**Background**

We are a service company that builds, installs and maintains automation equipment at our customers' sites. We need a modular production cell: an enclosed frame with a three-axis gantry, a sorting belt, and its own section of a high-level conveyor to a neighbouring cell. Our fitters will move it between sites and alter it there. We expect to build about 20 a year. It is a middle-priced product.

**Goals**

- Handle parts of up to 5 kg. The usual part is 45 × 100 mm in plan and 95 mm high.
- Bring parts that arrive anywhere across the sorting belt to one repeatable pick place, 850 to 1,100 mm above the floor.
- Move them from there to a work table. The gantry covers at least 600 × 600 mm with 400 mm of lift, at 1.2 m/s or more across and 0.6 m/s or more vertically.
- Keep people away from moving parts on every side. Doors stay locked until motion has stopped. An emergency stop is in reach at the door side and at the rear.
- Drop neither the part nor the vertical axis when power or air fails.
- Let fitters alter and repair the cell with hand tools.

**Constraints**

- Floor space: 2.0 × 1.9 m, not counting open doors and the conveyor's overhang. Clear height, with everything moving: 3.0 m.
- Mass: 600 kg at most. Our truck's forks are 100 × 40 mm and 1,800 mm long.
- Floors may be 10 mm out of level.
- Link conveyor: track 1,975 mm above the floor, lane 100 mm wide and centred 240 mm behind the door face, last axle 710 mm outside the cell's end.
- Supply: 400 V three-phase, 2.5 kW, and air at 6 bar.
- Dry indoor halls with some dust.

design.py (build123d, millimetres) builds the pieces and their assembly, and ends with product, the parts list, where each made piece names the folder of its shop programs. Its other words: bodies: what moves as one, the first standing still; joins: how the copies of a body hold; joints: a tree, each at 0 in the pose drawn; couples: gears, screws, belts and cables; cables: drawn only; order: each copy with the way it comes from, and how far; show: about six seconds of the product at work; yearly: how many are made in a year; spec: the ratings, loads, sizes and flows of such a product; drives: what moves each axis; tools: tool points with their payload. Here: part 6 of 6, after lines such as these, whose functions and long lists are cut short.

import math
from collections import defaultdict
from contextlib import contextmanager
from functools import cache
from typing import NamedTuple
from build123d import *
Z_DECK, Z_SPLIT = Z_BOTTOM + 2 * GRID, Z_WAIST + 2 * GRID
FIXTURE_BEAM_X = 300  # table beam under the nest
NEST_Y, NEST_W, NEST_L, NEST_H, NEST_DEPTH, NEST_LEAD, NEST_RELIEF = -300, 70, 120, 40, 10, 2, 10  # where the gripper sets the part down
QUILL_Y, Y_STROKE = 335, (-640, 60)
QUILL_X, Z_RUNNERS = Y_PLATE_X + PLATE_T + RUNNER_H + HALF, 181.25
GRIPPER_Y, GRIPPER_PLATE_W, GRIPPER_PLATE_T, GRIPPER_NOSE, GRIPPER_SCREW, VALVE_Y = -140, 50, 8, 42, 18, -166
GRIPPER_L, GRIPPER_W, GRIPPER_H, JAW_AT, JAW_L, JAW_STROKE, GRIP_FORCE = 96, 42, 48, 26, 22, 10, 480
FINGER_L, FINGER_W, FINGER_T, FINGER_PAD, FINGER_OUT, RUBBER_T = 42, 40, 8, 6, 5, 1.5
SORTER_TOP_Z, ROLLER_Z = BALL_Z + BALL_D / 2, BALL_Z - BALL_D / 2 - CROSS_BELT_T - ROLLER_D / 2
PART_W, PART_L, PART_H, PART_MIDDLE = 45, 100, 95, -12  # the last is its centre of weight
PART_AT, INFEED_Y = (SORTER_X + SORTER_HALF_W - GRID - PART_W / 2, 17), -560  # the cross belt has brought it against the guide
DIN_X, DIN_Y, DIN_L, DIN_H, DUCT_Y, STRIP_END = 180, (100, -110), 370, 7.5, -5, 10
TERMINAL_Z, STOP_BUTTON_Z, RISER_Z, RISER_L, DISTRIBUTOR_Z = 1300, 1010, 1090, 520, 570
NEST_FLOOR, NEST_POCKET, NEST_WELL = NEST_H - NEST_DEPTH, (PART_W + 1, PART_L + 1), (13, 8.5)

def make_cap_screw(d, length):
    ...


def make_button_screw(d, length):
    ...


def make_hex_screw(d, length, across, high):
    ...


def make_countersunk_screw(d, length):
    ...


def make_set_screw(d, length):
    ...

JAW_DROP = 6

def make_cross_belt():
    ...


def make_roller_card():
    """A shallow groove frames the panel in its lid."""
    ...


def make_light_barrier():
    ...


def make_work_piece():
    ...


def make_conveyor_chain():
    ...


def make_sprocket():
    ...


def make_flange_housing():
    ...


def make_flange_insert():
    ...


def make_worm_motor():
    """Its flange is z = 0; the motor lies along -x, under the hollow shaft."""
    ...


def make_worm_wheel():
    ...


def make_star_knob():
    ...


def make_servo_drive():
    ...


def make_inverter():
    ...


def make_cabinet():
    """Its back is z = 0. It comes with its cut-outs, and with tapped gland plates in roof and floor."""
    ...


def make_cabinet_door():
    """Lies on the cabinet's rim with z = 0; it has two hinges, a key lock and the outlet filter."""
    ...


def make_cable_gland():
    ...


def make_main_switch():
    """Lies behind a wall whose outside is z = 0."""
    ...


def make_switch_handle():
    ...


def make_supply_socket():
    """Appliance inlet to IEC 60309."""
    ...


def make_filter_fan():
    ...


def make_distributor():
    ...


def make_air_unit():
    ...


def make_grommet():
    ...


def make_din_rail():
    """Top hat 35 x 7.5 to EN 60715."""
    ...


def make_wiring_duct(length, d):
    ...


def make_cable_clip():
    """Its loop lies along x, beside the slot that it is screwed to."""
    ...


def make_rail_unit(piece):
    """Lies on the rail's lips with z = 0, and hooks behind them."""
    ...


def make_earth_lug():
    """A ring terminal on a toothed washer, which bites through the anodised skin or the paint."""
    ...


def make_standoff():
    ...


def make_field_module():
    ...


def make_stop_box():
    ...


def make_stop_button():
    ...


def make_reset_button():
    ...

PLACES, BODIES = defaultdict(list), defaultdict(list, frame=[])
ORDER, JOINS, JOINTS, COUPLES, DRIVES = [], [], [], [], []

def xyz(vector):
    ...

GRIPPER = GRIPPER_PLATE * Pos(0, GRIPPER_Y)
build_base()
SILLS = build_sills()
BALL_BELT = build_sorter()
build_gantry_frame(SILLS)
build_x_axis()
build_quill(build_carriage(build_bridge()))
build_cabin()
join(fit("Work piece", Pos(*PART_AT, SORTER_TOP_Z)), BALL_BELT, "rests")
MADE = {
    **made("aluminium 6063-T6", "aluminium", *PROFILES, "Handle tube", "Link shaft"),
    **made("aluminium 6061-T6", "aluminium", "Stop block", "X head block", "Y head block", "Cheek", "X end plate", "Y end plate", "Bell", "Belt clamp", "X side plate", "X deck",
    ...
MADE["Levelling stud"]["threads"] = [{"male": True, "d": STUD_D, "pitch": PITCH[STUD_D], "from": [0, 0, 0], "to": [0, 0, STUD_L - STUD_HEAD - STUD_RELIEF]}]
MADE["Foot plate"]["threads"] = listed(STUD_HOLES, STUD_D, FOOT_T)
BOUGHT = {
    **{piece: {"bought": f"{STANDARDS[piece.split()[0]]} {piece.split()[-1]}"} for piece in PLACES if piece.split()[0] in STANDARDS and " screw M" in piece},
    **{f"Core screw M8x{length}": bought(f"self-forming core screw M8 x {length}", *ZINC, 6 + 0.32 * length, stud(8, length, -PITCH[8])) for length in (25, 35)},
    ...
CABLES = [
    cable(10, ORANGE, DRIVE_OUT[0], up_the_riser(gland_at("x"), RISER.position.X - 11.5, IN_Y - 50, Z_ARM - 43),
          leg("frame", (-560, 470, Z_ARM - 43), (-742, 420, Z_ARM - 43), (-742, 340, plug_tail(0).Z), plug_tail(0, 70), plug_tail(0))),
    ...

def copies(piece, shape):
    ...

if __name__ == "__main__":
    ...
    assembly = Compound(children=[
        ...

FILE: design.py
        *copies("Cross belt", make_cross_belt()),  # Cross belt
        *copies("Roller card", make_roller_card()),  # Roller card
        *copies("Light barrier", make_light_barrier()),  # Light barrier
        *copies("Work piece", make_work_piece()),  # Work piece
        *copies("Conveyor chain", make_conveyor_chain()),  # Conveyor chain
        *copies("Sprocket", make_sprocket()),  # Sprocket
        *copies("Flange housing", make_flange_housing()),  # Flange housing
        *copies("Flange insert", make_flange_insert()),  # Flange insert
        *copies("Worm motor", make_worm_motor()),  # Worm motor
        *copies("Worm wheel", make_worm_wheel()),  # Worm wheel
        *copies("Star knob", make_star_knob()),  # Star knob
        *copies("Servo drive", make_servo_drive()),  # Servo drive
        *copies("Inverter", make_inverter()),  # Inverter
        *copies("Cabinet", make_cabinet()),  # Cabinet
        *copies("Cabinet door", make_cabinet_door()),  # Cabinet door
        *copies("Cable gland", make_cable_gland()),  # Cable gland
        *copies("Filter fan", make_filter_fan()),  # Filter fan
        *copies("Distributor", make_distributor()),  # Distributor
        *copies("Supply socket", make_supply_socket()),  # Supply socket
        *copies("Main switch", make_main_switch()),  # Main switch
        *copies("Switch handle", make_switch_handle()),  # Switch handle
        *copies("Breaker", make_rail_unit("Breaker")),  # Breaker
        *copies("Power supply", make_rail_unit("Power supply")),  # Power supply
        *copies("Circuit protector", make_rail_unit("Circuit protector")),  # Circuit protector
        *copies("Contactor", make_rail_unit("Contactor")),  # Contactor
        *copies("Safety relay", make_rail_unit("Safety relay")),  # Safety relay
        *copies("PLC", make_rail_unit("PLC")),  # PLC
        *copies("Valve coupler", make_rail_unit("Valve coupler")),  # Valve coupler
        *copies("Terminal block", make_rail_unit("Terminal block")),  # Terminal block
        *copies("Mounting rail", make_din_rail()),  # Mounting rail
        *copies("Cable duct", make_wiring_duct(DIN_L, 4)),  # Cable duct
        *copies("Riser duct", make_wiring_duct(RISER_L, 6)),  # Riser duct
        *copies("Cable clip", make_cable_clip()),  # Cable clip
        *copies("Earth lug", make_earth_lug()),  # Earth lug
        *copies("Standoff", make_standoff()),  # Standoff
        *copies("Air unit", make_air_unit()),  # Air unit
        *copies("Grommet", make_grommet()),  # Grommet
        *copies("Field module", make_field_module()),  # Field module
        *copies("Stop box", make_stop_box()),  # Stop box
        *copies("Stop button", make_stop_button()),  # Stop button
        *copies("Reset box", make_stop_box()),  # Reset box
        *copies("Reset button", make_reset_button()),  # Reset button
        *copies("Button screw M3x6", make_button_screw(3, 6)),  # Button screw M3x6
        *copies("Button screw M4x6", make_button_screw(4, 6)),  # Button screw M4x6
        *copies("Button screw M4x8", make_button_screw(4, 8)),  # Button screw M4x8
        *copies("Button screw M4x12", make_button_screw(4, 12)),  # Button screw M4x12
        *copies("Button screw M4x16", make_button_screw(4, 16)),  # Button screw M4x16
        *copies("Button screw M5x8", make_button_screw(5, 8)),  # Button screw M5x8
        *copies("Button screw M5x10", make_button_screw(5, 10)),  # Button screw M5x10
        *copies("Button screw M5x12", make_button_screw(5, 12)),  # Button screw M5x12
        *copies("Button screw M5x20", make_button_screw(5, 20)),  # Button screw M5x20
        *copies("Button screw M5x30", make_button_screw(5, 30)),  # Button screw M5x30
        *copies("Button screw M6x10", make_button_screw(6, 10)),  # Button screw M6x10
        *copies("Button screw M6x12", make_button_screw(6, 12)),  # Button screw M6x12
        *copies("Button screw M6x16", make_button_screw(6, 16)),  # Button screw M6x16
        *copies("Button screw M8x25", make_button_screw(8, 25)),  # Button screw M8x25
        *copies("Button screw M10x30", make_button_screw(10, 30)),  # Button screw M10x30
        *copies("Cap screw M4x8", make_cap_screw(4, 8)),  # Cap screw M4x8
        *copies("Cap screw M4x10", make_cap_screw(4, 10)),  # Cap screw M4x10
        *copies("Cap screw M4x16", make_cap_screw(4, 16)),  # Cap screw M4x16
        *copies("Cap screw M4x20", make_cap_screw(4, 20)),  # Cap screw M4x20
        *copies("Cap screw M5x10", make_cap_screw(5, 10)),  # Cap screw M5x10
        *copies("Cap screw M5x12", make_cap_screw(5, 12)),  # Cap screw M5x12
        *copies("Cap screw M5x16", make_cap_screw(5, 16)),  # Cap screw M5x16
        *copies("Cap screw M5x20", make_cap_screw(5, 20)),  # Cap screw M5x20
        *copies("Cap screw M5x25", make_cap_screw(5, 25)),  # Cap screw M5x25
        *copies("Cap screw M5x45", make_cap_screw(5, 45)),  # Cap screw M5x45
        *copies("Cap screw M5x60", make_cap_screw(5, 60)),  # Cap screw M5x60
        *copies("Cap screw M6x12", make_cap_screw(6, 12)),  # Cap screw M6x12
        *copies("Cap screw M6x16", make_cap_screw(6, 16)),  # Cap screw M6x16
        *copies("Cap screw M6x20", make_cap_screw(6, 20)),  # Cap screw M6x20
        *copies("Cap screw M6x25", make_cap_screw(6, 25)),  # Cap screw M6x25
        *copies("Cap screw M6x30", make_cap_screw(6, 30)),  # Cap screw M6x30
        *copies("Cap screw M6x35", make_cap_screw(6, 35)),  # Cap screw M6x35
        *copies("Cap screw M6x45", make_cap_screw(6, 45)),  # Cap screw M6x45
        *copies("Cap screw M6x55", make_cap_screw(6, 55)),  # Cap screw M6x55
        *copies("Cap screw M6x60", make_cap_screw(6, 60)),  # Cap screw M6x60
        *copies("Cap screw M6x90", make_cap_screw(6, 90)),  # Cap screw M6x90
        *copies("Cap screw M8x20", make_cap_screw(8, 20)),  # Cap screw M8x20
        *copies("Core screw M8x25", make_cap_screw(8, 25)),  # Core screw M8x25
        *copies("Core screw M8x35", make_cap_screw(8, 35)),  # Core screw M8x35
        *copies("Countersunk screw M5x16", make_countersunk_screw(5, 16)),  # Countersunk screw M5x16
        *copies("Countersunk screw M6x12", make_countersunk_screw(6, 12)),  # Countersunk screw M6x12
        *copies("Countersunk screw M8x100", make_countersunk_screw(8, 100)),  # Countersunk screw M8x100
        *copies("Hex screw M5x30", make_hex_screw(5, 30, 8, 3.5)),  # Hex screw M5x30
        *copies("Set screw M4x6", make_set_screw(4, 6)),  # Set screw M4x6
    ])

FINGERTIPS = GRIPPER * Pos(0, 0, -GRIPPER_H - JAW_DROP - FINGER_L)
PICK, PLACE = ({"x": x - QUILL_X, "y": y + PART_MIDDLE - QUILL_Y - GRIPPER_Y} for x, y in (PART_AT, (FIXTURE_BEAM_X, NEST_Y)))
GRIP_DEPTH, GRIP = 28, JAW_AT + FINGER_OUT - RUBBER_T - PART_W / 2
PICK_DOWN, PLACE_DOWN = (z + PART_H - GRIP_DEPTH - FINGERTIPS.position.Z for z in (SORTER_TOP_Z, Z_SPLIT + NEST_FLOOR))

product = {
    "name": "Modular production cell with three-axis gantry",
    "yearly": 20,
    "pieces": {**MADE, **BOUGHT},
    "bodies": dict(BODIES),
    "joins": JOINS,
    "joints": JOINTS,
    "couples": COUPLES,
    "drives": DRIVES,
    "tools": [{"on": "Gripper body-1", "at": xyz(FINGERTIPS.position), "payload_kg": 5}],
    "cables": CABLES,
    "order": ORDER,
    "show": [
        {"move": {**PICK, "ball belt": -540, "cross belt": -720, "conveyor": 400}, "seconds": 1.3},
        {"move": {"z": PICK_DOWN}, "seconds": 0.6},
        {"move": {"jaw": GRIP}, "seconds": 0.3},
        {"move": {"z": 60}, "seconds": 0.6},
        {"move": {**PLACE, "conveyor": 900}, "seconds": 1.2},
        {"move": {"z": PLACE_DOWN}, "seconds": 0.8},
        {"move": {"jaw": 0}, "seconds": 0.3},
        {"move": {"z": 0}, "seconds": 0.7},
        {"move": {"x": 0, "y": 0}, "seconds": 0.8},
    ],
    # The mass is an estimate: 436 kg for the cell, and 45 for its section of the conveyor.
    "spec": {"grams": 481000, "volts": 400, "watts": 2500},
}
